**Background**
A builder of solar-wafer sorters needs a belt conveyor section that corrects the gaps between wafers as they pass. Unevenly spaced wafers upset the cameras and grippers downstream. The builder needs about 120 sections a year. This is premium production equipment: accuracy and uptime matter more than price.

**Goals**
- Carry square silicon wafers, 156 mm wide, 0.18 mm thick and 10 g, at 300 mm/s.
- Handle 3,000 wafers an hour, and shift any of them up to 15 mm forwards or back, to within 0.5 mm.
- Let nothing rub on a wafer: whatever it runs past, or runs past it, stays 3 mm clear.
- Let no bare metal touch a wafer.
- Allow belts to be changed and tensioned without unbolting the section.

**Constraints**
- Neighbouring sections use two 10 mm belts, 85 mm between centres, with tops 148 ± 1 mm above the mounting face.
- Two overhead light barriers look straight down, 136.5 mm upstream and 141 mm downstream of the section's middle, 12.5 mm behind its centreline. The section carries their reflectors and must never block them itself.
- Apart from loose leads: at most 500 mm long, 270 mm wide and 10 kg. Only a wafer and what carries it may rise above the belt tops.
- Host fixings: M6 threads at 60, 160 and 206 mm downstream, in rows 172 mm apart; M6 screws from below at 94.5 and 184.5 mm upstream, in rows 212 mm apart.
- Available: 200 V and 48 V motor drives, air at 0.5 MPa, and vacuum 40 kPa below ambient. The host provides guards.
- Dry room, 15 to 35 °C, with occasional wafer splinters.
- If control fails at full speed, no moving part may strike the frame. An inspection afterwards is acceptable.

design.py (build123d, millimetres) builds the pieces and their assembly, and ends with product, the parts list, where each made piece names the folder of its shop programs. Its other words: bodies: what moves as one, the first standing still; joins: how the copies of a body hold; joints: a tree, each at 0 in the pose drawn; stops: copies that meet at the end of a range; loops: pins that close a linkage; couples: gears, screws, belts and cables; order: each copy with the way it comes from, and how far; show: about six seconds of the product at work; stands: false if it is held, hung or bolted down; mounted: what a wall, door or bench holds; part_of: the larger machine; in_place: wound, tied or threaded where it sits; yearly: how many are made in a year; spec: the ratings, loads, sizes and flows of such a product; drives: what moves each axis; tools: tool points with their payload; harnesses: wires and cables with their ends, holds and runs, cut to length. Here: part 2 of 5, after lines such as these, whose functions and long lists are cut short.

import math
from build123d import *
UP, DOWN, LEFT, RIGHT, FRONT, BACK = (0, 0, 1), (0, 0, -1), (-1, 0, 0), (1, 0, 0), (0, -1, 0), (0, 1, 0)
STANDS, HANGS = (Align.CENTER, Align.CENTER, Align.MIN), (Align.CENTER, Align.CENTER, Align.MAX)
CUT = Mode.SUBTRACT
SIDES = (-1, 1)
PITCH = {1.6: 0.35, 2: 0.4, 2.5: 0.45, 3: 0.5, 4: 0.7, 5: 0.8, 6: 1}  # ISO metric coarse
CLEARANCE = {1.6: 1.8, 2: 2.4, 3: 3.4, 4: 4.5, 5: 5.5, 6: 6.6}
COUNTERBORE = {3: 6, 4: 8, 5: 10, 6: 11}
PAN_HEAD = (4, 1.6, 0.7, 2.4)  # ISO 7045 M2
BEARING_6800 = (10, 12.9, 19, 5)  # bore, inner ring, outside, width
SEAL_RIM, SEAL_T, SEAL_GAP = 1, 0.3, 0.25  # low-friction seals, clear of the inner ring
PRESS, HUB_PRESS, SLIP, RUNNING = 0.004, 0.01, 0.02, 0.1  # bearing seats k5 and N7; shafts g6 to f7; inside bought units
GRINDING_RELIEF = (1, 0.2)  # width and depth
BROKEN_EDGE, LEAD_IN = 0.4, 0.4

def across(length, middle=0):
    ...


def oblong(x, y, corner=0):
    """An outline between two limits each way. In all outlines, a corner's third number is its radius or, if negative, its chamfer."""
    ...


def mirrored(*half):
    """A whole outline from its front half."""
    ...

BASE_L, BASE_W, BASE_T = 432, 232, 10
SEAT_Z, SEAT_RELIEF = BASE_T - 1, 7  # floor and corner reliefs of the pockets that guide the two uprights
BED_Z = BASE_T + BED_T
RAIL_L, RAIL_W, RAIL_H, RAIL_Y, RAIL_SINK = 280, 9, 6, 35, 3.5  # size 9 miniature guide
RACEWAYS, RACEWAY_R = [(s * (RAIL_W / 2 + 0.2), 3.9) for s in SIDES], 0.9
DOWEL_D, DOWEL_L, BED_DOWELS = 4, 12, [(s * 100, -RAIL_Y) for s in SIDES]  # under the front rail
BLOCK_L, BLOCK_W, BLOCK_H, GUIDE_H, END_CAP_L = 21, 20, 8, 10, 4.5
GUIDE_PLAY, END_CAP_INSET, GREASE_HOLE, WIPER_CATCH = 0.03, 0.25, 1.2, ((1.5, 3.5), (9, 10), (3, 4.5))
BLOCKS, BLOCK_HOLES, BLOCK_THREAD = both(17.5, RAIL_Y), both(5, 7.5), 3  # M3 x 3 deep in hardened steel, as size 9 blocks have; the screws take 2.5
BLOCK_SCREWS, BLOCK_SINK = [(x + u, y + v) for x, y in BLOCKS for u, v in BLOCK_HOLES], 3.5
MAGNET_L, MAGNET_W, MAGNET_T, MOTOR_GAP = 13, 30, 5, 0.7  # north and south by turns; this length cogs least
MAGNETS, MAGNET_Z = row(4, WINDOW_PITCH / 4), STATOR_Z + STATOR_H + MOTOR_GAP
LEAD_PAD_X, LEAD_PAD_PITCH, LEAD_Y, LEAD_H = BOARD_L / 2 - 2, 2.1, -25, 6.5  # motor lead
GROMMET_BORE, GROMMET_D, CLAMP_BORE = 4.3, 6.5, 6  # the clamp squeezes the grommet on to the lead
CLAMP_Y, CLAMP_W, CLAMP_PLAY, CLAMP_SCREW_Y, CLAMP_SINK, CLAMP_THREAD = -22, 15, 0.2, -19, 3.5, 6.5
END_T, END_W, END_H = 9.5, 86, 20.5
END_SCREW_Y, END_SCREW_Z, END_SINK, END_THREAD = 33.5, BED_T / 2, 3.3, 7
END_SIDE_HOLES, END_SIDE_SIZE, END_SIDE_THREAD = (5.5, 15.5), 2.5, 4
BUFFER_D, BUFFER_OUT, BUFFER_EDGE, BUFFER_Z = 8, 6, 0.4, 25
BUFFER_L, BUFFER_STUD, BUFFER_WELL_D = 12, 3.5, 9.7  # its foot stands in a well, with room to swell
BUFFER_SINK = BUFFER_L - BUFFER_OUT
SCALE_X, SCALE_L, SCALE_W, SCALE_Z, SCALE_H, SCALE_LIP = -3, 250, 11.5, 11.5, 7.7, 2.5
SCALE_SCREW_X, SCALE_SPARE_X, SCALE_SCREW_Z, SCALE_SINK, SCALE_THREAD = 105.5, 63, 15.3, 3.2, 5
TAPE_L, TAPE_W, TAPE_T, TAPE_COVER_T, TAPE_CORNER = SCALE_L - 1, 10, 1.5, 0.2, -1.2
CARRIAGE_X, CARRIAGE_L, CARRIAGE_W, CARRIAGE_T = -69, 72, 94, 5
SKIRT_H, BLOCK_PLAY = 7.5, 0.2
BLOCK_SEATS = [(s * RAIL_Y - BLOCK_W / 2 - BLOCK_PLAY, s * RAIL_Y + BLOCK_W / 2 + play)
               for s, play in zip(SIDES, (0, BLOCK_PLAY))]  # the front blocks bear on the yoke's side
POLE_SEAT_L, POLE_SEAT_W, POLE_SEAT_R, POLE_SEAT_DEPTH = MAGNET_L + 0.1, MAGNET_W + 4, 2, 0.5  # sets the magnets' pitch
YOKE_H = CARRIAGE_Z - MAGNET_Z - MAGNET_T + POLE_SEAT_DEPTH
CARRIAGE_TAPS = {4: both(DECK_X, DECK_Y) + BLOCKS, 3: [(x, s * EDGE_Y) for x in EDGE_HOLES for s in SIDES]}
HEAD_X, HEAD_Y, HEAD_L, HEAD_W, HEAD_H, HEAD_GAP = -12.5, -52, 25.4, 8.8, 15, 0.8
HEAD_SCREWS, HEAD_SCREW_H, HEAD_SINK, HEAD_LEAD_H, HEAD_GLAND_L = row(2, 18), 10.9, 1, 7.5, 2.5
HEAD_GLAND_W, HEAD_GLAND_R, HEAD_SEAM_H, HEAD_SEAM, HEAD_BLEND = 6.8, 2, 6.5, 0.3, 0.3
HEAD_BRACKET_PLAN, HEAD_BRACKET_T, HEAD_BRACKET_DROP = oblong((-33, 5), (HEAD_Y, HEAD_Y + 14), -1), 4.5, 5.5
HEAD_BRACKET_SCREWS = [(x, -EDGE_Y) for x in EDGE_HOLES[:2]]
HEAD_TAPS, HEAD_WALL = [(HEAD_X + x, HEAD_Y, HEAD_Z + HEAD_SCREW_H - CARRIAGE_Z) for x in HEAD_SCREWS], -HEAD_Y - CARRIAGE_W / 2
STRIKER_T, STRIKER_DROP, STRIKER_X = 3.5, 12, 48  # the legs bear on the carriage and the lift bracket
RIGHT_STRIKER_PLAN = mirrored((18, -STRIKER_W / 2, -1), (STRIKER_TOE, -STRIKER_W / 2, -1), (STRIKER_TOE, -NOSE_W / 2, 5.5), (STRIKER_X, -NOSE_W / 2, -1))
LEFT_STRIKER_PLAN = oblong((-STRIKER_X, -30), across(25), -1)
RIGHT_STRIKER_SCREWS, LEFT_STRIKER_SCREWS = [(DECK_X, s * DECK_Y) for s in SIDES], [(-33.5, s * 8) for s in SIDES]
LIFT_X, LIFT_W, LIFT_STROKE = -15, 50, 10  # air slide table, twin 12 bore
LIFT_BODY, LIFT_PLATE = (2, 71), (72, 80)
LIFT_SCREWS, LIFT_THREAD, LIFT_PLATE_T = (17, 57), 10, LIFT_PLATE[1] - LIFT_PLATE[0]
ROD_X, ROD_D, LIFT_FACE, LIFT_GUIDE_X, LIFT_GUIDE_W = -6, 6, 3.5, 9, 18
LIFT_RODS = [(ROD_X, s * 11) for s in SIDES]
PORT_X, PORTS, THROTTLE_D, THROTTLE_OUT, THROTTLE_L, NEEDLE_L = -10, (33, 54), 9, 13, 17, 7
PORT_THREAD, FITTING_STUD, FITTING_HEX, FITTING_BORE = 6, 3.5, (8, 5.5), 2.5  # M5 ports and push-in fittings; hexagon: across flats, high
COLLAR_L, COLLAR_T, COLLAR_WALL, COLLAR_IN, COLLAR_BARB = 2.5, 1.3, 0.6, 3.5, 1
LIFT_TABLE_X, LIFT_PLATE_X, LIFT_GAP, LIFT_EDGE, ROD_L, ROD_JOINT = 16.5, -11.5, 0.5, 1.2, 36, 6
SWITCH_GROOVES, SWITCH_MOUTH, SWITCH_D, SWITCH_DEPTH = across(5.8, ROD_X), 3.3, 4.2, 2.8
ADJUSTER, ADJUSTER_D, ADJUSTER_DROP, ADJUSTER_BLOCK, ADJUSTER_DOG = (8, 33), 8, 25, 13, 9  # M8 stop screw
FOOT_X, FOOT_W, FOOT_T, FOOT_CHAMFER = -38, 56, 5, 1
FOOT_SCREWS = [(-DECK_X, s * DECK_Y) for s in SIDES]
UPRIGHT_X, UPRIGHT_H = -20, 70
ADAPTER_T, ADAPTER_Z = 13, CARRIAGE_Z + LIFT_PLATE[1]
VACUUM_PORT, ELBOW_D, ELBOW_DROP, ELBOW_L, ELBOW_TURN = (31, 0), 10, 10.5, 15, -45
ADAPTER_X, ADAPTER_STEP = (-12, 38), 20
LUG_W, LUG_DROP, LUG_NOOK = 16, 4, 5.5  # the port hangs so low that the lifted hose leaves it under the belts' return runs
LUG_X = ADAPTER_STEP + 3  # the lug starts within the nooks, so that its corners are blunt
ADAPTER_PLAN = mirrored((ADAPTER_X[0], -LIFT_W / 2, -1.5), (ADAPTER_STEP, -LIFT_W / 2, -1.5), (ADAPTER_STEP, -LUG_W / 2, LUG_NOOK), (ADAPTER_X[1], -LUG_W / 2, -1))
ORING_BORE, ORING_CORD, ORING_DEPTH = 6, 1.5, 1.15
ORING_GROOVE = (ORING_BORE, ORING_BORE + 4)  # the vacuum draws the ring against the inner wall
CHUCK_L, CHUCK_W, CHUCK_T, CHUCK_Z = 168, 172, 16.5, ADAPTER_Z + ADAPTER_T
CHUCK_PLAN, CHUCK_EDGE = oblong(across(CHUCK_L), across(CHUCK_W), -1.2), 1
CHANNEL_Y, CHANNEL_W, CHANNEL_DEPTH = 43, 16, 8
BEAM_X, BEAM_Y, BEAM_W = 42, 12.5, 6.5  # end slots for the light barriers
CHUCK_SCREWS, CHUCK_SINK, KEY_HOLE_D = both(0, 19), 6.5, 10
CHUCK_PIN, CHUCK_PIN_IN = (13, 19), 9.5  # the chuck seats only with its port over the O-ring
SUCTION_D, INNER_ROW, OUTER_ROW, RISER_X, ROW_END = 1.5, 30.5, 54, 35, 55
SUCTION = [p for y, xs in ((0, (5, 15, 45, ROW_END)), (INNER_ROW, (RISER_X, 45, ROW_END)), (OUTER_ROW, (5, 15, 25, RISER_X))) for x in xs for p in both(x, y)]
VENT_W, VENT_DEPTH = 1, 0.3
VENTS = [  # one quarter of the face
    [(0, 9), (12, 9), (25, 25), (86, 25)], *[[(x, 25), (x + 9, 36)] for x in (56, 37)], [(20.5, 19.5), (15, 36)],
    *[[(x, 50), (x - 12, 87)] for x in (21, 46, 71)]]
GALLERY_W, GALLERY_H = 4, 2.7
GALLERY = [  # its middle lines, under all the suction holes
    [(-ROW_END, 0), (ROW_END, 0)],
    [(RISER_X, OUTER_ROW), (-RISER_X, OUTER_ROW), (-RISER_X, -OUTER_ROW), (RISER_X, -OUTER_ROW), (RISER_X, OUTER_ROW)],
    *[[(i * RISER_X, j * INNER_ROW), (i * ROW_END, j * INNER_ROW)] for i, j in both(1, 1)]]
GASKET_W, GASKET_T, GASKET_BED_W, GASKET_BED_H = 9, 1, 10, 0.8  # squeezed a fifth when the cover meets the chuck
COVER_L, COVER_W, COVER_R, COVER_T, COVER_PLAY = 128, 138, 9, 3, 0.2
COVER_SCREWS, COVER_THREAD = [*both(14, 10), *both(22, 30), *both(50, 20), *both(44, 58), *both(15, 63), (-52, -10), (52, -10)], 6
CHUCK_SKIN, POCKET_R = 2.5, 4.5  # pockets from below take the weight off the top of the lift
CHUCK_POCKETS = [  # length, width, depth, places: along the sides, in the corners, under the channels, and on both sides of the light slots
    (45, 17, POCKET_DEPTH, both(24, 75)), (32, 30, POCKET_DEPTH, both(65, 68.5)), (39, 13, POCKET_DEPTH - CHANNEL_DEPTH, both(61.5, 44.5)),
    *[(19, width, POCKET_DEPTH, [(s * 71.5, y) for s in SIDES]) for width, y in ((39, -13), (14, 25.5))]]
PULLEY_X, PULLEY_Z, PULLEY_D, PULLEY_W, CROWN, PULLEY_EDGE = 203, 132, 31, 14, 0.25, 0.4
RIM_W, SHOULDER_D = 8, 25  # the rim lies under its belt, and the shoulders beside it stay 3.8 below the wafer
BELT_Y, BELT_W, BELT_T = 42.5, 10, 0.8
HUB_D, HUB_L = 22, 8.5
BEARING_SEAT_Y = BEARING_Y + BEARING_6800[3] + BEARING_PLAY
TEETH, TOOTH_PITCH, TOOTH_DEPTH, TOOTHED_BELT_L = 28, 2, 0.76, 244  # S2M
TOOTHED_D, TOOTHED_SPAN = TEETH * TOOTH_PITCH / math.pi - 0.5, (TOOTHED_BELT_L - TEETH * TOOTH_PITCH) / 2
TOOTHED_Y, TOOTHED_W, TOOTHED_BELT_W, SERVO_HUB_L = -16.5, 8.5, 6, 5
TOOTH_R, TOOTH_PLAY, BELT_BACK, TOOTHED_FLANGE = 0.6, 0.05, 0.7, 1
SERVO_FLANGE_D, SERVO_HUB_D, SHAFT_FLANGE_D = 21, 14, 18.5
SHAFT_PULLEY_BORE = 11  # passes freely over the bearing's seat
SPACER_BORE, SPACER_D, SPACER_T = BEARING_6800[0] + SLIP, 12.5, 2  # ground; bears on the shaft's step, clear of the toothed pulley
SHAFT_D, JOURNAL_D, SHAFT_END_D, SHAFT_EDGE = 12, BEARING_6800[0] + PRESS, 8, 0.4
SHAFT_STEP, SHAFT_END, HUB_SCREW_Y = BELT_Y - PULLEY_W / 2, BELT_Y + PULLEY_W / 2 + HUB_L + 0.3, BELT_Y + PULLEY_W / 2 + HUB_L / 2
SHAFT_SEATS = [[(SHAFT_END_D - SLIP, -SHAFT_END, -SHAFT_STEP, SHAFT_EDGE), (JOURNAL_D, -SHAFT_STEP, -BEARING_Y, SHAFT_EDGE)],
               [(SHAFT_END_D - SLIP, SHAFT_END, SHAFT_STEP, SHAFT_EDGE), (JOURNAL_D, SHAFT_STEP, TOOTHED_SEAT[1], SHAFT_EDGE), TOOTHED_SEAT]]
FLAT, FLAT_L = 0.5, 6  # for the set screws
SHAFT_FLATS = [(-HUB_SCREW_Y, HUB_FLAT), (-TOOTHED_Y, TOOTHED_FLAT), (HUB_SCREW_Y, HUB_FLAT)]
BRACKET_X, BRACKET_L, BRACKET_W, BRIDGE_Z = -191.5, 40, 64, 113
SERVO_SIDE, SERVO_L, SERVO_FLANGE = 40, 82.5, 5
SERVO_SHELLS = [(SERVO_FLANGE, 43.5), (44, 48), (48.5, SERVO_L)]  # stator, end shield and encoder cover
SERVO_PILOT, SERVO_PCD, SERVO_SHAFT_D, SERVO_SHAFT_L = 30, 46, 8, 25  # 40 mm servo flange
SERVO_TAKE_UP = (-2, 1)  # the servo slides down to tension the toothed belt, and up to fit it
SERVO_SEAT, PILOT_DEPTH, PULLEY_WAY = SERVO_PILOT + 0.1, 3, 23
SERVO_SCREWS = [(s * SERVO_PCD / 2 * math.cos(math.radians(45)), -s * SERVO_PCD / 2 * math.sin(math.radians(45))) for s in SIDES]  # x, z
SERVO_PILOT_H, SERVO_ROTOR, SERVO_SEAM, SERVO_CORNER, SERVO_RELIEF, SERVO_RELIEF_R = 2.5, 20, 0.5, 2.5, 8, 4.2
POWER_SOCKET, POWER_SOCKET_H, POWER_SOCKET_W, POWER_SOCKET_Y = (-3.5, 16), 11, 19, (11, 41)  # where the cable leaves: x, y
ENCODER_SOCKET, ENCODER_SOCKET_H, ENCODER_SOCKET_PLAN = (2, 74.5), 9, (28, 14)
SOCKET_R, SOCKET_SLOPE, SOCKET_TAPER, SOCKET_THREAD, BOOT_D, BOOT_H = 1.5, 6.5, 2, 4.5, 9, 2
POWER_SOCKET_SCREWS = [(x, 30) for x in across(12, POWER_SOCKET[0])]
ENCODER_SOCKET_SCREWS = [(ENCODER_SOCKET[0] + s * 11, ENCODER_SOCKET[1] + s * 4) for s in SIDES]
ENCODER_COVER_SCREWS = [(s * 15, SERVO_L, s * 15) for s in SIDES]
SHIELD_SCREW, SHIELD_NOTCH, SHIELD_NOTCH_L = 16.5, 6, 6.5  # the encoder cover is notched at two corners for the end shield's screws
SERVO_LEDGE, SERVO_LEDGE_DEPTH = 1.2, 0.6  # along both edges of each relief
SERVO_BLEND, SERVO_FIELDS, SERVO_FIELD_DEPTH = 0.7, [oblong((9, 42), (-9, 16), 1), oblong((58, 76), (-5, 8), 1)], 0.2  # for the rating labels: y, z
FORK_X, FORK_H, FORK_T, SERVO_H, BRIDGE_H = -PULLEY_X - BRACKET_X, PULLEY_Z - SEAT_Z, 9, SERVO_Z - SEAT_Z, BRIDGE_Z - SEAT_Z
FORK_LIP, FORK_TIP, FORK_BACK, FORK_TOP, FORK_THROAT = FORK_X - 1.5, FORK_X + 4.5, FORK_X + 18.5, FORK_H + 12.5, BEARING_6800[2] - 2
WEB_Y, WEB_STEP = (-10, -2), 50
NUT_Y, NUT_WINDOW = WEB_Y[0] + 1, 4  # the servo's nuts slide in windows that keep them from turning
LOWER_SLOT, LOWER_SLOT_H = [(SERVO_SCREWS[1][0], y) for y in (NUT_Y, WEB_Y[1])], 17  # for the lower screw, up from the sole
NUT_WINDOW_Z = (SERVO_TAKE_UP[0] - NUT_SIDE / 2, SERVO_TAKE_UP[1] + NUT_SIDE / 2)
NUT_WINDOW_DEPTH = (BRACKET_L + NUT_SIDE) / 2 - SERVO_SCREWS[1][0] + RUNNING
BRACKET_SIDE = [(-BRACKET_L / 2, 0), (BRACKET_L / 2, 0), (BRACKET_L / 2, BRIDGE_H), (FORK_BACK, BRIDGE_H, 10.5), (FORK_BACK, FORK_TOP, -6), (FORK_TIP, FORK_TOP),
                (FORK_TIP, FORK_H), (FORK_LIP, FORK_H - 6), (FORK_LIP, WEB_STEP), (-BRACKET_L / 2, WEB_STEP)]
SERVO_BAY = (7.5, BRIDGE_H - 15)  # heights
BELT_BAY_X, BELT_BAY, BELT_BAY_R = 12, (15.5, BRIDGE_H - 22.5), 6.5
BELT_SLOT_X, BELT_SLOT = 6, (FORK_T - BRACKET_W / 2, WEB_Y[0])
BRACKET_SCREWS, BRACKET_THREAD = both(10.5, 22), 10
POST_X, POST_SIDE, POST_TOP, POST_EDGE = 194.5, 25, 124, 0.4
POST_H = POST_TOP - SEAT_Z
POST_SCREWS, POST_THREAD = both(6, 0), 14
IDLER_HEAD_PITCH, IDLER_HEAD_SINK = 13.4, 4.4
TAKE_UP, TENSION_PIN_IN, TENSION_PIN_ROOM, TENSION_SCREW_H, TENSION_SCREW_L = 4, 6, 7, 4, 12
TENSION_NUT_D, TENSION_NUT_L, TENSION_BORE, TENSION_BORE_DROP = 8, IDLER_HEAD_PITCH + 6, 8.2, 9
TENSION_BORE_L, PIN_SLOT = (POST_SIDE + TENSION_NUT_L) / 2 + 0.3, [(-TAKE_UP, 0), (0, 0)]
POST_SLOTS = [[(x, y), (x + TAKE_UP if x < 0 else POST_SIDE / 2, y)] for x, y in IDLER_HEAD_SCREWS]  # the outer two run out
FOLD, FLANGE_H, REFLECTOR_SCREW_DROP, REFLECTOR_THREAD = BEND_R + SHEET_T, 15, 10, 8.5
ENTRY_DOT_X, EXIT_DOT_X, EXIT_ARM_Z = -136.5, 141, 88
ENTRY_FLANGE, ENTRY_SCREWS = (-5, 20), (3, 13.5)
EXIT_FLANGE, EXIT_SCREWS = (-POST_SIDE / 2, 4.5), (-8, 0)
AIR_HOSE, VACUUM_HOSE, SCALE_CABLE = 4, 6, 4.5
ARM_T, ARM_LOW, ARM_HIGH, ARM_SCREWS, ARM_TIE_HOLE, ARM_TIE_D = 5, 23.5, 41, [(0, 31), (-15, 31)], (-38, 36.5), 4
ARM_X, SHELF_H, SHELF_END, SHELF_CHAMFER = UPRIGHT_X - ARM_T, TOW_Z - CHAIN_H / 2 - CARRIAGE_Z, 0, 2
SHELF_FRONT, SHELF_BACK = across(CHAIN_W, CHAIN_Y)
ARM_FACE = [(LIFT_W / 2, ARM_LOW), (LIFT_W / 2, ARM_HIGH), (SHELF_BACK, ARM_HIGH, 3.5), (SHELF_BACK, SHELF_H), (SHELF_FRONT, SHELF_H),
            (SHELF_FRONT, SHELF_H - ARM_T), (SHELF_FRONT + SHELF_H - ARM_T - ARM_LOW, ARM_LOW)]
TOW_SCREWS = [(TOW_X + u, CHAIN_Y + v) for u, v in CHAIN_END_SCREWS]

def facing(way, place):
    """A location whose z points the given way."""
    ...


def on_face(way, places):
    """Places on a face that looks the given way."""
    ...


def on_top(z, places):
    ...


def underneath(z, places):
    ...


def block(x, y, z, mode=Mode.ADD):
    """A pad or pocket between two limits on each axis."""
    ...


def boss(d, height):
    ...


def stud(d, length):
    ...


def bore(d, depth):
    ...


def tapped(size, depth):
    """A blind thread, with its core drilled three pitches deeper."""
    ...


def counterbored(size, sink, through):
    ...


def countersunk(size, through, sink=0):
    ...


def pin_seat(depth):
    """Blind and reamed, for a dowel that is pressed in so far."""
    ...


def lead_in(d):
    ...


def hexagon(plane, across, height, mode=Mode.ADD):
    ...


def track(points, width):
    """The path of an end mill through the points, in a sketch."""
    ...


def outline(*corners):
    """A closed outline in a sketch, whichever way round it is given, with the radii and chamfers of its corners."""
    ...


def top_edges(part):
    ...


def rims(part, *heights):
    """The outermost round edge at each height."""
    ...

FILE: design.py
def saddle(width, top):
    """A section that rides on the rail; origin under the rail."""
    with BuildSketch(Plane.YZ) as section:
        Rectangle(width, top, align=(Align.CENTER, Align.MIN))
        Rectangle(width, 2 * (GUIDE_H - BLOCK_H), mode=CUT)
        Rectangle(RAIL_W + 2 * GUIDE_PLAY, 2 * (RAIL_H + GUIDE_PLAY), mode=CUT)
        with Locations(*RACEWAYS):
            Circle(RACEWAY_R - GUIDE_PLAY)  # ball rows and wiper lips
    return section.sketch


def make_guide_block():
    section = saddle(BLOCK_W, GUIDE_H)
    with BuildPart() as part:
        extrude(section, amount=BLOCK_L / 2, both=True)
        with on_top(GUIDE_H, BLOCK_HOLES):
            bore(3, BLOCK_THREAD)
    return part.part


def make_guide_end_cap():
    """Turns the balls round, wipes the rail and takes the grease; along x from the block's end."""
    section, (length, sides, height) = saddle(BLOCK_W - 2 * END_CAP_INSET, GUIDE_H - END_CAP_INSET), WIPER_CATCH
    with BuildPart() as part:
        extrude(section, amount=END_CAP_L)
        for s in SIDES:
            block(length, [s * y for y in sides], height, CUT)  # windows for the wiper's catches
        with on_face(RIGHT, [(END_CAP_L, 0, (RAIL_H + GUIDE_H) / 2)]):
            bore(GREASE_HOLE, END_CAP_L)
    return part.part


def make_end_plate():
    """Origin at the foot of the face that meets the bed."""
    with BuildPart() as part:
        with BuildSketch(Plane.YZ):
            Rectangle(END_W, END_H, align=(Align.CENTER, Align.MIN))
        extrude(amount=END_T)
        chamfer(part.faces().filter_by(Axis.X).edges(), BROKEN_EDGE)
        with on_face(RIGHT, [(END_T, s * END_SCREW_Y, END_SCREW_Z) for s in SIDES]):
            counterbored(3, END_SINK, END_T)
        with on_face(LEFT, [(0, 0, BUFFER_Z - BASE_T)]):
            bore(BUFFER_WELL_D, BUFFER_SINK)
            bore(4, END_T)  # tapped through
        for s in SIDES:
            with on_face((0, s, 0), [(END_T / 2, s * END_W / 2, z) for z in END_SIDE_HOLES]):
                tapped(END_SIDE_SIZE, END_SIDE_THREAD)
    return part.part


def make_outlet_plate():
    """The right end plate, notched from below for the motor lead and its clamp"""
    plate = make_end_plate()
    with BuildPart() as part:
        add(plate)
        block((0, END_T), across(CLAMP_W + CLAMP_PLAY, CLAMP_Y), (0, LEAD_H), CUT)
        with on_face(RIGHT, [(END_T, LEAD_Y, LEAD_H)]):
            bore(CLAMP_BORE, END_T)
        with underneath(LEAD_H, [(END_T / 2, CLAMP_SCREW_Y)]):
            tapped(3, CLAMP_THREAD)
    return part.part


def make_lead_clamp():
    """Takes any pull on the motor lead off its solder joints. Origin as the outlet plate's"""
    with BuildPart() as part:
        block((0, END_T), across(CLAMP_W, CLAMP_Y), (CLAMP_PLAY, LEAD_H))
        with on_face(RIGHT, [(END_T, LEAD_Y, LEAD_H)]):
            bore(CLAMP_BORE, END_T)
        with underneath(0, [(END_T / 2, CLAMP_SCREW_Y)]):
            counterbored(3, CLAMP_SINK, LEAD_H)
    return part.part


def make_lead_grommet():
    return ring(GROMMET_BORE, GROMMET_D, END_T)


def make_buffer():
    with BuildPart() as part:
        boss(BUFFER_D, BUFFER_L)
        fillet(rims(part, BUFFER_L), BUFFER_EDGE)
        stud(4, BUFFER_STUD)
    return part.part


def make_scale_bar():
    """Origin at the foot of the face that meets the bed; the lip lies on the bed and guides the tape."""
    lip, top, fence = BED_Z - SCALE_Z, SCALE_H + TAPE_T, TAPE_W - SCALE_W
    with BuildPart() as part:
        with BuildSketch(Plane.YZ):
            outline((0, 0), (0, lip), (SCALE_LIP, lip), (SCALE_LIP, top), (fence, top), (fence, SCALE_H), (-SCALE_W, SCALE_H), (-SCALE_W, 0))
        extrude(amount=SCALE_L / 2, both=True)
        with on_face(FRONT, [(s * x, -SCALE_W, SCALE_SCREW_Z - SCALE_Z) for x in (SCALE_SCREW_X, SCALE_SPARE_X) for s in SIDES]):
            counterbored(3, SCALE_SINK, SCALE_W)
            lead_in(COUNTERBORE[3])
    return part.part


def scale_layer(thickness):
    with BuildPart() as part:
        with BuildSketch():
            outline(*oblong(across(TAPE_L), across(TAPE_W), TAPE_CORNER))
        extrude(amount=thickness)
    return part.part


def make_scale_tape():
    """Magnetised ferrite rubber on a steel back."""
    return scale_layer(TAPE_T - TAPE_COVER_T)


def make_scale_cover():
    return scale_layer(TAPE_COVER_T)


# ================================================================ carriage; origins in the middle of its top
def make_carriage():
    """Steel: the pad between the blocks is the magnets' yoke."""
    length, yoke = across(CARRIAGE_L), (BLOCK_SEATS[0][1], BLOCK_SEATS[1][0])
    with BuildPart() as part:
        block(length, across(CARRIAGE_W), (-SKIRT_H, 0))
        block(length, yoke, (-YOKE_H, 0))
        for seat in BLOCK_SEATS:
            block(length, seat, (-YOKE_H, -CARRIAGE_T), CUT)
        with BuildSketch(Plane.XY.offset(-YOKE_H)):
            with Locations(*[(x, 0) for x in MAGNETS]):
                RectangleRounded(POLE_SEAT_L, POLE_SEAT_W, POLE_SEAT_R)
        extrude(amount=POLE_SEAT_DEPTH, mode=CUT)
        with on_top(0, BLOCK_SCREWS):
            counterbored(3, BLOCK_SINK, CARRIAGE_T)
        for size, places in CARRIAGE_TAPS.items():
            with on_top(0, places):
                bore(size, YOKE_H)  # tapped through
                lead_in(size)
    return part.part


def make_magnet():
    with BuildPart() as part:
        Box(MAGNET_L, MAGNET_W, MAGNET_T, align=STANDS)
        chamfer(part.edges().filter_by(Axis.Z), BROKEN_EDGE)
    return part.part


def make_head_bracket():
    with BuildPart() as part:
        with BuildSketch(Plane.XY.offset(-HEAD_BRACKET_DROP)):
            outline(*HEAD_BRACKET_PLAN)
        extrude(amount=HEAD_BRACKET_DROP + HEAD_BRACKET_T)
        chamfer(top_edges(part), BROKEN_EDGE)
        block(across(CARRIAGE_L), across(CARRIAGE_W), (-HEAD_BRACKET_DROP, 0), CUT)
        with on_top(HEAD_BRACKET_T, HEAD_BRACKET_SCREWS):
            bore(CLEARANCE[3], HEAD_BRACKET_T)
        with on_face(FRONT, HEAD_TAPS):
            bore(3, HEAD_WALL)  # tapped through
    return part.part


def make_scale_head():
    """Origin at the foot of its back. The screws lie in open slots, so that the gap can be set; it mounts either way round."""
    length, gland = across(HEAD_L), across(HEAD_GLAND_W, -HEAD_W / 2)
    with BuildPart() as part:
        block(length, (-HEAD_W, 0), (0, HEAD_H))
        for width, start, depth in ((CLEARANCE[3], 0, HEAD_W), (COUNTERBORE[3], 0, HEAD_SINK), (COUNTERBORE[3], HEAD_W - HEAD_SINK, HEAD_SINK)):
            with BuildSketch(Plane.XZ.offset(start)):
                for x in HEAD_SCREWS:
                    track([(x, HEAD_SCREW_H), (x, HEAD_H + width)], width)
            extrude(amount=depth, mode=CUT)
        fillet(part.edges(), HEAD_BLEND)
        with BuildSketch(Plane.YZ.offset(HEAD_L / 2)):
            outline(*oblong(gland, across(HEAD_GLAND_W, HEAD_LEAD_H), HEAD_GLAND_R))
        extrude(amount=HEAD_GLAND_L)
        fillet(part.edges().group_by(Axis.X)[-1], BROKEN_EDGE)
        with BuildSketch(Plane.XY.offset(HEAD_SEAM_H)):  # seam of the housing
            outline(*oblong(length, (-HEAD_W, 0)))
            outline(*oblong((0, HEAD_L / 2 + HEAD_GLAND_L), gland))
            offset(amount=-HEAD_SEAM / 2, kind=Kind.INTERSECTION, mode=CUT)
        extrude(amount=HEAD_SEAM / 2, both=True, mode=CUT)
    return part.part


def make_right_striker():
    with BuildPart() as part:
        with BuildSketch(Plane.XY.offset(-STRIKER_DROP)):
            outline(*RIGHT_STRIKER_PLAN)
        extrude(amount=STRIKER_DROP + STRIKER_T)
        chamfer(top_edges(part), BROKEN_EDGE)
        block(across(CARRIAGE_L), across(CARRIAGE_W), (-STRIKER_DROP, 0), CUT)
        with on_top(STRIKER_T, RIGHT_STRIKER_SCREWS):
            bore(CLEARANCE[4], STRIKER_T)
    return part.part


def make_left_striker():
    top = FOOT_T + STRIKER_T
    with BuildPart() as part:
        with BuildSketch(Plane.XY.offset(-STRIKER_DROP)):
            outline(*LEFT_STRIKER_PLAN)
        extrude(amount=STRIKER_DROP + top)
        chamfer(top_edges(part), BROKEN_EDGE)
        block((FOOT_X, 0), across(CARRIAGE_W), (-STRIKER_DROP, FOOT_T), CUT)
        with on_top(top, LEFT_STRIKER_SCREWS):
            bore(CLEARANCE[3], STRIKER_T)
    return part.part


def make_lift_bracket():
    with BuildPart() as part:
        with BuildSketch():
            outline(*oblong((FOOT_X, UPRIGHT_X), across(FOOT_W), -FOOT_CHAMFER))
        extrude(amount=FOOT_T)
        block((UPRIGHT_X, LIFT_X), across(LIFT_W), (0, UPRIGHT_H))
        chamfer(top_edges(part).filter_by(Axis.X), FOOT_CHAMFER)
        with on_top(FOOT_T, FOOT_SCREWS):
            bore(CLEARANCE[4], FOOT_T)
        with on_top(FOOT_T, LEFT_STRIKER_SCREWS):
            bore(3, FOOT_T)  # tapped through
        with on_face(LEFT, [(UPRIGHT_X, 0, z) for z in LIFT_SCREWS]):
            bore(CLEARANCE[5], LIFT_X - UPRIGHT_X)
        with on_face(LEFT, [(UPRIGHT_X, y, z) for y, z in ARM_SCREWS]):
            bore(4, LIFT_X - UPRIGHT_X)  # tapped through
    return part.part


def make_chain_arm():
    with BuildPart() as part:
        with BuildSketch(Plane.YZ.offset(ARM_X)):
            outline(*ARM_FACE)
        extrude(amount=ARM_T)
        with BuildSketch(Plane.XY.offset(SHELF_H)):
            outline((ARM_X, SHELF_FRONT), (SHELF_END, SHELF_FRONT, -SHELF_CHAMFER), (SHELF_END, SHELF_BACK, -SHELF_CHAMFER), (ARM_X, SHELF_BACK))
        extrude(amount=-ARM_T)
        with on_face(LEFT, [(ARM_X, y, z) for y, z in ARM_SCREWS]):
            bore(CLEARANCE[4], ARM_T)
        with on_face(LEFT, [(ARM_X, *ARM_TIE_HOLE)]):
            bore(ARM_TIE_D, ARM_T)
        with on_top(SHELF_H, TOW_SCREWS):
            bore(3, ARM_T)  # tapped through
    return part.part


def make_lift_body():
    (low, top), half, (x, y) = LIFT_BODY, LIFT_W / 2, ADJUSTER
    with BuildPart() as part:
        block((LIFT_X, LIFT_FACE), (-half, half), LIFT_BODY)
        chamfer(part.edges().filter_by(Axis.Z), LIFT_GAP)
        block((LIFT_FACE, LIFT_GUIDE_X), across(LIFT_GUIDE_W), LIFT_BODY)  # roller guide
        with BuildSketch(Plane((0, SWITCH_DEPTH - half, low))):
            with Locations(*[(groove, 0) for groove in SWITCH_GROOVES]):
                Circle(SWITCH_D / 2)
                Rectangle(SWITCH_MOUTH, SWITCH_DEPTH, align=(Align.CENTER, Align.MAX))
        extrude(amount=top - low, mode=CUT)
        fillet(part.edges().filter_by(Axis.Z).group_by(Axis.Y)[0], BROKEN_EDGE)
        with BuildSketch(Plane.XY.offset(top)):  # stroke adjuster with its lock nut
            outline(*oblong(across(2 * (LIFT_FACE - LIFT_GAP)), (half, y)))
            outline(*oblong((LIFT_GAP - LIFT_FACE, x + ADJUSTER_BLOCK / 2), (half + LIFT_GAP, y + ADJUSTER_BLOCK / 2)))
        extrude(amount=-ADJUSTER_BLOCK)
        with on_top(top - ADJUSTER_DROP, [ADJUSTER]):
            boss(ADJUSTER_D, ADJUSTER_DROP + ADJUSTER_D)
        hexagon(Plane((x, y, top)), 1.5 * ADJUSTER_D, ADJUSTER_D / 2)
        hexagon(Plane((x, y, top + ADJUSTER_D)), ADJUSTER_D / 2, -ADJUSTER_D / 2, CUT)
        with on_top(LIFT_PLATE[1], LIFT_RODS):
            bore(ROD_D + RUNNING, ROD_L + LIFT_GAP)
        with on_face(LEFT, [(LIFT_X, 0, z) for z in LIFT_SCREWS]):
            bore(5, LIFT_THREAD)
        with on_face(BACK, [(PORT_X, half, z) for z in PORTS]):
            bore(5, PORT_THREAD)
    return part.part


def make_lift_table():
    (low, top), half, dog = LIFT_BODY, LIFT_W / 2, LIFT_BODY[1] - ADJUSTER_DROP - LIFT_STROKE
    with BuildPart() as part:
        with BuildSketch(Plane.XY.offset(LIFT_PLATE[0])):
            outline(*mirrored((LIFT_FACE + LIFT_GAP, -half), (LIFT_TABLE_X, -half, -LIFT_EDGE)))
            Rectangle(2 * LIFT_GUIDE_X + RUNNING, LIFT_GUIDE_W + RUNNING, mode=CUT)
        extrude(amount=low - LIFT_GAP - LIFT_PLATE[0])
        chamfer(part.edges().group_by(Axis.Z)[0], LIFT_GAP)
        with BuildSketch(Plane.XY.offset(LIFT_PLATE[0])):
            outline(*oblong((LIFT_PLATE_X, LIFT_TABLE_X - LIFT_GAP), across(LIFT_W - LIFT_GAP), -LIFT_EDGE))
        extrude(amount=LIFT_PLATE_T)
        for x, y in LIFT_RODS:  # slots for the rods' floating joints
            block((LIFT_X, x), across(ROD_D + LIFT_GAP, y), (LIFT_PLATE[0], LIFT_PLATE[0] + ROD_JOINT), CUT)
        block(across(ADJUSTER_DOG, ADJUSTER[0]), (half, ADJUSTER[1] + ADJUSTER_DOG / 2), (dog - ADJUSTER_DOG, dog))  # meets the adjuster
        with on_top(LIFT_PLATE[1], LIFT_RODS):
            stud(ROD_D, ROD_L)
        with on_top(top, [(ROD_X, 0)]):
            boss(ROD_D, LIFT_PLATE[0] - top)  # bumper
        with on_top(LIFT_PLATE[1], CHUCK_SCREWS):
            bore(5, LIFT_PLATE_T)
    return part.part


def make_fitting_stud():
    """M5 down from the origin; an elbow swivels on it."""
    with BuildPart() as part:
        stud(5, FITTING_STUD)
        hexagon(Plane.XY, *FITTING_HEX)
        Hole(FITTING_BORE / 2)
    return part.part


def push_in_elbow(tube, body, height, length, needle=0):
    """Origin as its stud's; the tube leaves along x. The length includes the release collar."""
    foot, top, barb = FITTING_HEX[1], height + body / 2, length - COLLAR_L - COLLAR_IN
    with BuildPart() as part:
        with Locations((0, 0, foot)):
            boss(body - COLLAR_WALL, top - foot)
        fillet(rims(part, top), body / 6)
        with on_face(RIGHT, [(0, 0, height)]):
            boss(0.85 * body, body / 2)
        with on_face(RIGHT, [(body / 2, 0, height)]):
            boss(body, length - COLLAR_L - body / 2)
        if needle:  # with its lock nut
            hexagon(Plane.XY.offset(top), 6, 2)
            with Locations((0, 0, top)):
                boss(5, needle)
        with on_face(RIGHT, [(length, 0, height)]):
            bore(tube, length - body / 2)
            bore(FITTING_BORE - RUNNING, length)
            bore(tube + 2 * COLLAR_WALL, length - barb)
        with on_face(LEFT, [(barb, 0, height)]):
            bore(tube + 2 * COLLAR_BARB, COLLAR_BARB)
        with underneath(0, [(0, 0)]):
            bore(FITTING_BORE, height + FITTING_BORE)
    return part.part


def release_collar(tube, d):
    with BuildPart() as part:
        with Locations((0, 0, -COLLAR_IN)):
            boss(tube + 2 * COLLAR_BARB, COLLAR_BARB)
            boss(tube + 2 * COLLAR_WALL, COLLAR_IN + COLLAR_L)
        with Locations((0, 0, COLLAR_L)):
            stud(d, COLLAR_T)
        Hole(tube / 2)
    return part.part


def make_throttle():
    return push_in_elbow(AIR_HOSE, THROTTLE_D, THROTTLE_OUT, THROTTLE_L, NEEDLE_L)


def make_throttle_collar():
    return release_collar(AIR_HOSE, THROTTLE_D)


def make_vacuum_elbow():
    return push_in_elbow(VACUUM_HOSE, ELBOW_D, ELBOW_DROP, ELBOW_L)


def make_vacuum_collar():
    return release_collar(VACUUM_HOSE, ELBOW_D)

# ================================================================ chuck; origins under the chuck's middle, on each underside; the O-ring's in its own middle
def make_chuck_adapter():
    with BuildPart() as part:
        with BuildSketch(Plane.XY.offset(-LUG_DROP)):
            outline(*ADAPTER_PLAN)
        extrude(amount=ADAPTER_T + LUG_DROP)
        block((ADAPTER_X[0], LUG_X), across(LIFT_W), (-LUG_DROP, 0), CUT)
        with BuildSketch(Plane((*VACUUM_PORT, ADAPTER_T))):
            Circle(ORING_GROOVE[1] / 2)
            Circle(ORING_GROOVE[0] / 2, mode=CUT)
        extrude(amount=-ORING_DEPTH, mode=CUT)
        with on_top(ADAPTER_T, CHUCK_SCREWS):
            bore(CLEARANCE[5], ADAPTER_T)
        with on_top(ADAPTER_T, [CHUCK_PIN]):
            pin_seat(CHUCK_PIN_IN)
        with underneath(-LUG_DROP, [VACUUM_PORT]):
            bore(5, PORT_THREAD)
            bore(5 - PITCH[5], ADAPTER_T + LUG_DROP)
    return part.part


def make_o_ring():
    with BuildPart() as part:
        Torus((ORING_BORE + ORING_CORD) / 2, ORING_CORD / 2)
    return part.part


def chuck_openings():
    """What passes through chuck and cover: light slots, two screws, and the key for the stroke adjuster."""
    with BuildSketch() as sketch:
        for s in SIDES:
            track([(s * (BEAM_X + BEAM_W / 2), BEAM_Y), (s * CHUCK_L / 2, BEAM_Y)], BEAM_W)
        with Locations(*CHUCK_SCREWS):
            Circle(CLEARANCE[5] / 2)
        with Locations(ADJUSTER):
            Circle(KEY_HOLE_D / 2)
    return sketch.sketch


def along_gallery(width, z=0):
    with BuildSketch(Plane.XY.offset(z)) as sketch:
        for line in GALLERY:
            track(line, width)
    return sketch.sketch


def make_chuck():
    """Takes a 156 mm square wafer."""
    openings, gasket_bed, gallery = chuck_openings(), along_gallery(GASKET_BED_W, COVER_T), along_gallery(GALLERY_W, COVER_T + GASKET_BED_H)
    with BuildPart() as part:
        with BuildSketch():
            outline(*CHUCK_PLAN)
        extrude(amount=CHUCK_T)
        chamfer(top_edges(part), CHUCK_EDGE)
        for s in SIDES:
            block(across(CHUCK_L), across(CHANNEL_W, s * CHANNEL_Y), (CHUCK_T - CHANNEL_DEPTH, CHUCK_T), CUT)
        with BuildSketch(Plane.XY.offset(CHUCK_T)):  # grooves that vent the air cushion
            for line in VENTS:
                track(line, VENT_W)
            mirror(about=Plane.YZ)
            mirror(about=Plane.XZ)
        extrude(amount=VENT_DEPTH, dir=DOWN, mode=CUT)
        with BuildSketch():
            RectangleRounded(COVER_L + 2 * COVER_PLAY, COVER_W + 2 * COVER_PLAY, COVER_R + COVER_PLAY)
        extrude(amount=COVER_T, mode=CUT)
        for length, width, depth, places in CHUCK_POCKETS:
            with BuildSketch():
                with Locations(*places):
                    RectangleRounded(length, width, POCKET_R)
            extrude(amount=depth, mode=CUT)
        extrude(gasket_bed, amount=GASKET_BED_H, mode=CUT)
        extrude(gallery, amount=GALLERY_H, mode=CUT)
        extrude(openings, amount=CHUCK_T, mode=CUT)
        with on_top(CHUCK_T, CHUCK_SCREWS):
            bore(COUNTERBORE[5], CHUCK_SINK)
        with on_top(CHUCK_T, SUCTION):
            bore(SUCTION_D, CHUCK_T)
        with underneath(COVER_T, COVER_SCREWS):
            tapped(3, COVER_THREAD)
    return part.part


def make_chuck_gasket():
    """Closes the gallery but for the port"""
    strip = along_gallery(GASKET_W)
    with BuildPart() as part:
        extrude(strip, amount=GASKET_T)
        with on_top(GASKET_T, [VACUUM_PORT]):
            bore(GALLERY_W, GASKET_T)
    return part.part


def make_chuck_cover():
    openings = chuck_openings()
    with BuildPart() as part:
        with BuildSketch():
            RectangleRounded(COVER_L, COVER_W, COVER_R)
            add(openings, mode=CUT)
        extrude(amount=COVER_T)
        with underneath(0, [VACUUM_PORT]):
            bore(GALLERY_W, COVER_T)
        with underneath(0, [CHUCK_PIN]):
            bore(CLEARANCE[DOWEL_D], COVER_T)
        with underneath(0, COVER_SCREWS):
            countersunk(3, COVER_T)
    return part.part


# ================================================================ drive end
def make_drive_bracket():
    """Origin in the middle of its sole. The bearing seats open away from the belts' pull, so the shaft lifts out."""
    length, side, slot_w, slot_y = across(BRACKET_L), BRACKET_W / 2, BELT_SLOT[1] - BELT_SLOT[0], sum(BELT_SLOT) / 2
    web = WEB_Y[1] - WEB_Y[0]
    with BuildPart() as part:
        with BuildSketch(Plane.XZ):
            outline(*BRACKET_SIDE)
        extrude(amount=side, both=True)
        chamfer(part.faces().filter_by(Axis.Y).edges(), BROKEN_EDGE)
        block(length, across(BRACKET_W - 2 * FORK_T), (BRIDGE_H, FORK_TOP), CUT)  # between the fork's arms
        block(length, (WEB_Y[1], side), SERVO_BAY, CUT)
        with BuildSketch(Plane.XZ.offset(side)):  # the toothed belt's bay
            outline(*oblong((-BRACKET_L, BELT_BAY_X), BELT_BAY, BELT_BAY_R))
        extrude(amount=-(side + WEB_Y[0]), mode=CUT)
        with BuildSketch(Plane.XY.offset(BRIDGE_H)):  # its way up through the bridge
            track([(-BRACKET_L, slot_y), (BELT_SLOT_X - slot_w / 2, slot_y)], slot_w)
        extrude(amount=BELT_BAY[1] - BELT_BAY_R - BRIDGE_H, mode=CUT)
        with on_face(FRONT, [(FORK_X, -side, FORK_H)]):
            bore(FORK_THROAT, BRACKET_W)
        with on_face(FRONT, [(FORK_X, -BEARING_SEAT_Y, FORK_H)]):
            bore(BEARING_6800[2], 2 * BEARING_SEAT_Y)  # 6800 bearings
        for (x, z), width, depth in (((0, 0), SERVO_SEAT, PILOT_DEPTH), ((0, 0), PULLEY_WAY, web), (SERVO_SCREWS[0], CLEARANCE[4], web)):
            with BuildSketch(Plane.XZ.offset(-WEB_Y[1])):  # slots for the servo's pilot, pulley and upper screw
                track([(x, SERVO_H + z + shift) for shift in SERVO_TAKE_UP], width)
            extrude(amount=depth, mode=CUT)
        with BuildSketch():
            track(LOWER_SLOT, CLEARANCE[4])
        extrude(amount=LOWER_SLOT_H, mode=CUT)
        for s, (_, z) in zip(SIDES, SERVO_SCREWS):
            with BuildSketch(Plane.YZ.offset(s * BRACKET_L / 2)):
                track([(NUT_Y - NUT_WINDOW / 2, SERVO_H + z + end) for end in NUT_WINDOW_Z], NUT_WINDOW)
            extrude(amount=-s * NUT_WINDOW_DEPTH, mode=CUT)
        with underneath(0, [p for p in BRACKET_SCREWS if p[1] < 0]):
            tapped(5, BRACKET_THREAD)
        with underneath(0, [p for p in BRACKET_SCREWS if p[1] > 0]):
            bore(5, SERVO_BAY[0])  # tapped through
        with on_face(RIGHT, [(length[1], y, BRIDGE_H - REFLECTOR_SCREW_DROP) for y in ENTRY_SCREWS]):
            tapped(4, REFLECTOR_THREAD)
    return part.part


def make_servo_case():
    """Origin in the middle of the flange; the case lies toward +y."""
    half, nook, cover = SERVO_SIDE / 2, SERVO_SIDE / 2 - SERVO_RELIEF, SERVO_SHELLS[-1][0]
    with BuildPart() as part:
        with BuildSketch(Plane.XZ):
            outline(*oblong(across(SERVO_SIDE), across(SERVO_SIDE), 1 - SERVO_CORNER))
        extrude(amount=-SERVO_FLANGE)
        for start, end, side in [*[(*limits, SERVO_SIDE) for limits in SERVO_SHELLS], (SERVO_FLANGE, SERVO_L, SERVO_SIDE - 2 * SERVO_SEAM)]:
            ledge = [(SERVO_LEDGE - nook, side / 2, 0), (SERVO_LEDGE - nook, side / 2 - SERVO_LEDGE_DEPTH, 0), (-nook, side / 2 - SERVO_LEDGE_DEPTH, SERVO_BLEND)]
            corners = [(side / 2, side / 2, -SERVO_CORNER), *ledge, (-nook, nook, SERVO_RELIEF_R), *[(-z, -x, size) for x, z, size in reversed(ledge)]]
            with BuildSketch(Plane.XZ.offset(-start)):  # relieved for the screws
                outline(*[(s * x, s * z, size) for s in SIDES for x, z, size in corners])
            extrude(amount=start - end)
        fillet(part.edges().group_by(Axis.Y)[-1], BROKEN_EDGE)
        with BuildSketch(Plane.XZ.offset(-cover)):
            with Locations((half, half), (-half, -half)):
                RectangleRounded(2 * SHIELD_NOTCH, 2 * SHIELD_NOTCH, SERVO_CORNER)
        extrude(amount=-SHIELD_NOTCH_L, mode=CUT)
        with on_face(BACK, [(s * SHIELD_SCREW, cover, s * SHIELD_SCREW) for s in SIDES]):
            boss(*PAN_HEAD[:2])
        with BuildSketch(Plane.YZ.offset(half)):
            for field in SERVO_FIELDS:
                outline(*field)
        extrude(amount=SERVO_FIELD_DEPTH, dir=LEFT, mode=CUT)
        with on_top(half, POWER_SOCKET_SCREWS + ENCODER_SOCKET_SCREWS):
            bore(2, SOCKET_THREAD)
        with on_face(BACK, ENCODER_COVER_SCREWS):
            boss(5, 1.5)
        with on_face(FRONT, [(0, 0, 0)]):
            boss(SERVO_PILOT - SLIP, SERVO_PILOT_H)
        with on_face(FRONT, [(0, -SERVO_PILOT_H, 0)]):
            bore(SERVO_SHAFT_D + RUNNING, SERVO_PILOT_H + SERVO_ROTOR + RUNNING)
        with on_face(FRONT, [(u, 0, w) for u, w in SERVO_SCREWS]):
            bore(CLEARANCE[4], SERVO_FLANGE)
    return part.part


def boot_and_screws(outlet, height, screws):
    """On a servo's connector."""
    with on_top(height, [outlet]):
        Cone(BOOT_D / 2, (BOOT_D - BOOT_H / 2) / 2, BOOT_H, align=STANDS)
    with on_top(ENCODER_SOCKET_H, screws):
        bore(CLEARANCE[2], ENCODER_SOCKET_H)
        Cylinder(CLEARANCE[2], height, align=STANDS, mode=CUT)


def make_servo_power_connector():
    """Origin on the case's top, over the flange."""
    (front, back), (left, right), eaves = POWER_SOCKET_Y, across(POWER_SOCKET_W, POWER_SOCKET[0]), POWER_SOCKET_H - SOCKET_SLOPE
    with BuildPart() as part:
        with BuildSketch(Plane.YZ.offset(left)):
            outline((front, 0), (back, 0), (back, eaves), (back - SOCKET_SLOPE, POWER_SOCKET_H, SOCKET_SLOPE), (front, POWER_SOCKET_H, SOCKET_R))
        extrude(amount=POWER_SOCKET_W)
        with BuildSketch(Plane.XZ):  # its sides lean in, and lay the screws' wells open
            outline((left, 0), (right, 0), (right, eaves), (right - SOCKET_TAPER, POWER_SOCKET_H), (left + SOCKET_TAPER, POWER_SOCKET_H), (left, eaves))
        extrude(amount=-back, mode=Mode.INTERSECT)
        boot_and_screws(POWER_SOCKET, POWER_SOCKET_H, POWER_SOCKET_SCREWS)
    return part.part


def make_servo_encoder_connector():
    with BuildPart() as part:
        with BuildSketch(Plane(ENCODER_SOCKET + (0,))):
            RectangleRounded(*ENCODER_SOCKET_PLAN, SOCKET_R)
        extrude(amount=ENCODER_SOCKET_H)
        chamfer(top_edges(part), SERVO_SEAM)
        boot_and_screws(ENCODER_SOCKET, ENCODER_SOCKET_H, ENCODER_SOCKET_SCREWS)
    return part.part


def make_servo_shaft():
    """Along z from the flange."""
    r = SERVO_SHAFT_D / 2
    with BuildPart() as part:
        boss(SERVO_SHAFT_D, SERVO_SHAFT_L)
        stud(SERVO_SHAFT_D, SERVO_ROTOR)
        chamfer(rims(part, SERVO_SHAFT_L), SHAFT_EDGE)
        block((-r, FLAT - r), (-r, r), (2 * SERVO_PILOT_H, SERVO_SHAFT_L), CUT)
    return part.part


def toothed_pulley(bore_d, flange_d, hub=None, screw_z=0):
    """Origin in the middle of the teeth, the hub toward +z, the set screw toward -x."""
    half = TOOTHED_W / 2
    with BuildPart() as part:
        with BuildSketch():
            Circle(TOOTHED_D / 2)
            with PolarLocations(TOOTHED_D / 2 - TOOTH_DEPTH + TOOTH_R + TOOTH_PLAY, TEETH):
                Circle(TOOTH_R + TOOTH_PLAY, mode=CUT)
        extrude(amount=half - TOOTHED_FLANGE, both=True)
        with Locations((0, 0, -half), (0, 0, half - TOOTHED_FLANGE)):
            boss(flange_d, TOOTHED_FLANGE)
        if hub:
            with Locations((0, 0, half)):
                boss(*hub)
        Hole(bore_d / 2)
        with on_face(LEFT, [(-flange_d / 2, 0, screw_z)]):
            bore(3, flange_d / 2)
    return part.part


def make_servo_pulley():
    return toothed_pulley(SERVO_SHAFT_D, SERVO_FLANGE_D, (SERVO_HUB_D, SERVO_HUB_L), (TOOTHED_W + SERVO_HUB_L) / 2)


def make_shaft_pulley():
    return toothed_pulley(SHAFT_PULLEY_BORE, SHAFT_FLANGE_D)


def make_toothed_belt():
    """Along x from the servo's axis. Teeth in mesh are left out"""
    with BuildPart() as part:
        with BuildSketch(Plane((TOOTHED_SPAN / 2, 0, 0))):
            SlotCenterToCenter(TOOTHED_SPAN, TOOTHED_D + 2 * BELT_BACK)
            SlotCenterToCenter(TOOTHED_SPAN, TOOTHED_D, mode=CUT)
            with GridLocations(TOOTH_PITCH, TOOTHED_D, int(TOOTHED_SPAN / TOOTH_PITCH) - 4, 2):
                Circle(TOOTH_R)
        extrude(amount=TOOTHED_BELT_W / 2, both=True)
    return part.part


def ground_seat(d, end, shoulder, edge):
    """Half section (radius, z) of a seat from its chamfered end to the relief at its shoulder."""
    width, depth = GRINDING_RELIEF
    relief = shoulder + math.copysign(width, end - shoulder)
    return [(d / 2, end, -edge), (d / 2, relief), (d / 2 - depth, relief), (d / 2 - depth, shoulder)]


def make_drive_shaft():
    """Along z from its middle; +z is the front."""
    rear, front = ([(0, s * SHAFT_END), *[corner for seat in seats for corner in ground_seat(*seat)], (SHAFT_D / 2, seats[-1][2])]
                   for s, seats in zip(SIDES, SHAFT_SEATS))
    with BuildPart() as part:
        with BuildSketch(Plane.XZ):
            outline(*rear, *reversed(front))
        revolve(axis=Axis.Z)
        for z, flat in SHAFT_FLATS:
            block(across(SHAFT_D), (-SHAFT_D, -flat), across(FLAT_L, z), CUT)
    return part.part


def make_bearing_spacer():
    """The shoulder that the front bearing is pressed against."""
    return ring(SPACER_BORE, SPACER_D, SPACER_T)


def crowned_rim():
    """Half section of a flat-belt pulley."""
    rim, side, land, shoulder, half = PULLEY_D / 2 - CROWN, RIM_W / 2, RIM_W / 2 - PULLEY_EDGE, SHOULDER_D / 2, PULLEY_W / 2
    flank = [(rim, land), (rim - PULLEY_EDGE, side), (shoulder, side), (shoulder, half - PULLEY_EDGE), (shoulder - PULLEY_EDGE, half), (0, half)]
    with BuildSketch(Plane.XZ) as section:
        with BuildLine():
            ThreePointArc((rim, -land), (PULLEY_D / 2, 0), (rim, land))
            Polyline(*flank, *[(r, -z) for r, z in reversed(flank)])
        make_face()
    return section.sketch


def make_drive_pulley():
    rim = crowned_rim()
    with BuildPart() as part:
        revolve(rim, Axis.Z)
        boss(HUB_D, PULLEY_W / 2 + HUB_L)
        chamfer(rims(part, PULLEY_W / 2 + HUB_L), PULLEY_EDGE)
        Hole(SHAFT_END_D / 2)
        with underneath(-PULLEY_W / 2, [(0, 0)]):
            lead_in(SHAFT_END_D)
        with on_face(FRONT, [(0, -HUB_D / 2, HUB_SCREW_Y - BELT_Y)]):
            bore(4, HUB_D / 2)  # set screw
    return part.part


def make_flat_belt():
    with BuildPart() as part:
        with BuildSketch(Plane.XZ):
            SlotCenterToCenter(2 * PULLEY_X, PULLEY_D + 2 * BELT_T)
            SlotCenterToCenter(2 * PULLEY_X, PULLEY_D, mode=CUT)
        extrude(amount=BELT_W / 2, both=True)
    return part.part


def ring(inside, outside, width):
    with BuildPart() as part:
        with BuildSketch():
            Circle(outside / 2)
            Circle(inside / 2, mode=CUT)
        extrude(amount=width)
    return part.part


def make_inner_ring(bearing):
    return ring(bearing[0], bearing[1], bearing[3])


def make_outer_ring(bearing):
    _, inside, outside, width = bearing
    blank = ring(inside + RUNNING, outside, width)
    with BuildPart() as part:
        add(blank)
        with Locations(facing(DOWN, (0, 0, 0)), facing(UP, (0, 0, width))):
            bore(outside - 2 * SEAL_RIM, SEAL_T)
    return part.part


def make_bearing_seal(bearing):
    return ring(bearing[1] + 2 * SEAL_GAP, bearing[2] - 2 * SEAL_RIM, SEAL_T - RUNNING)


# ================================================================ idler end and reflectors
def make_idler_post():
    with BuildPart() as part:
        with BuildSketch() as section:
            Rectangle(POST_SIDE, POST_SIDE)
            chamfer(section.vertices(), POST_EDGE)
        extrude(amount=POST_H)
        with on_face(RIGHT, [(POST_SIDE / 2, y, POST_H - TENSION_BORE_DROP) for y in across(IDLER_HEAD_PITCH)]):
            bore(TENSION_BORE, TENSION_BORE_L)
        with BuildSketch(Plane.XY.offset(POST_H)):
            for line in POST_SLOTS:
                track(line, CLEARANCE[4])
        extrude(amount=-TENSION_BORE_DROP, mode=CUT)
        with on_top(POST_H, [(0, 0)]):
            pin_seat(TENSION_PIN_IN)
        with underneath(0, POST_SCREWS):
            tapped(5, POST_THREAD)
        with on_face(BACK, [(x, POST_SIDE / 2, EXIT_ARM_Z - REFLECTOR_SCREW_DROP - SEAT_Z) for x in EXIT_SCREWS]):
            tapped(4, REFLECTOR_THREAD)
    return part.part


def make_tension_nut():
    """A round bar along x that takes two of the head's screws"""
    with BuildPart() as part:
        with BuildSketch(Plane.YZ):
            Circle(TENSION_NUT_D / 2)
        extrude(amount=TENSION_NUT_L / 2, both=True)
        with on_top(TENSION_NUT_D / 2, [(x, 0) for x in across(IDLER_HEAD_PITCH)]):
            bore(4, TENSION_NUT_D)  # tapped through
    return part.part
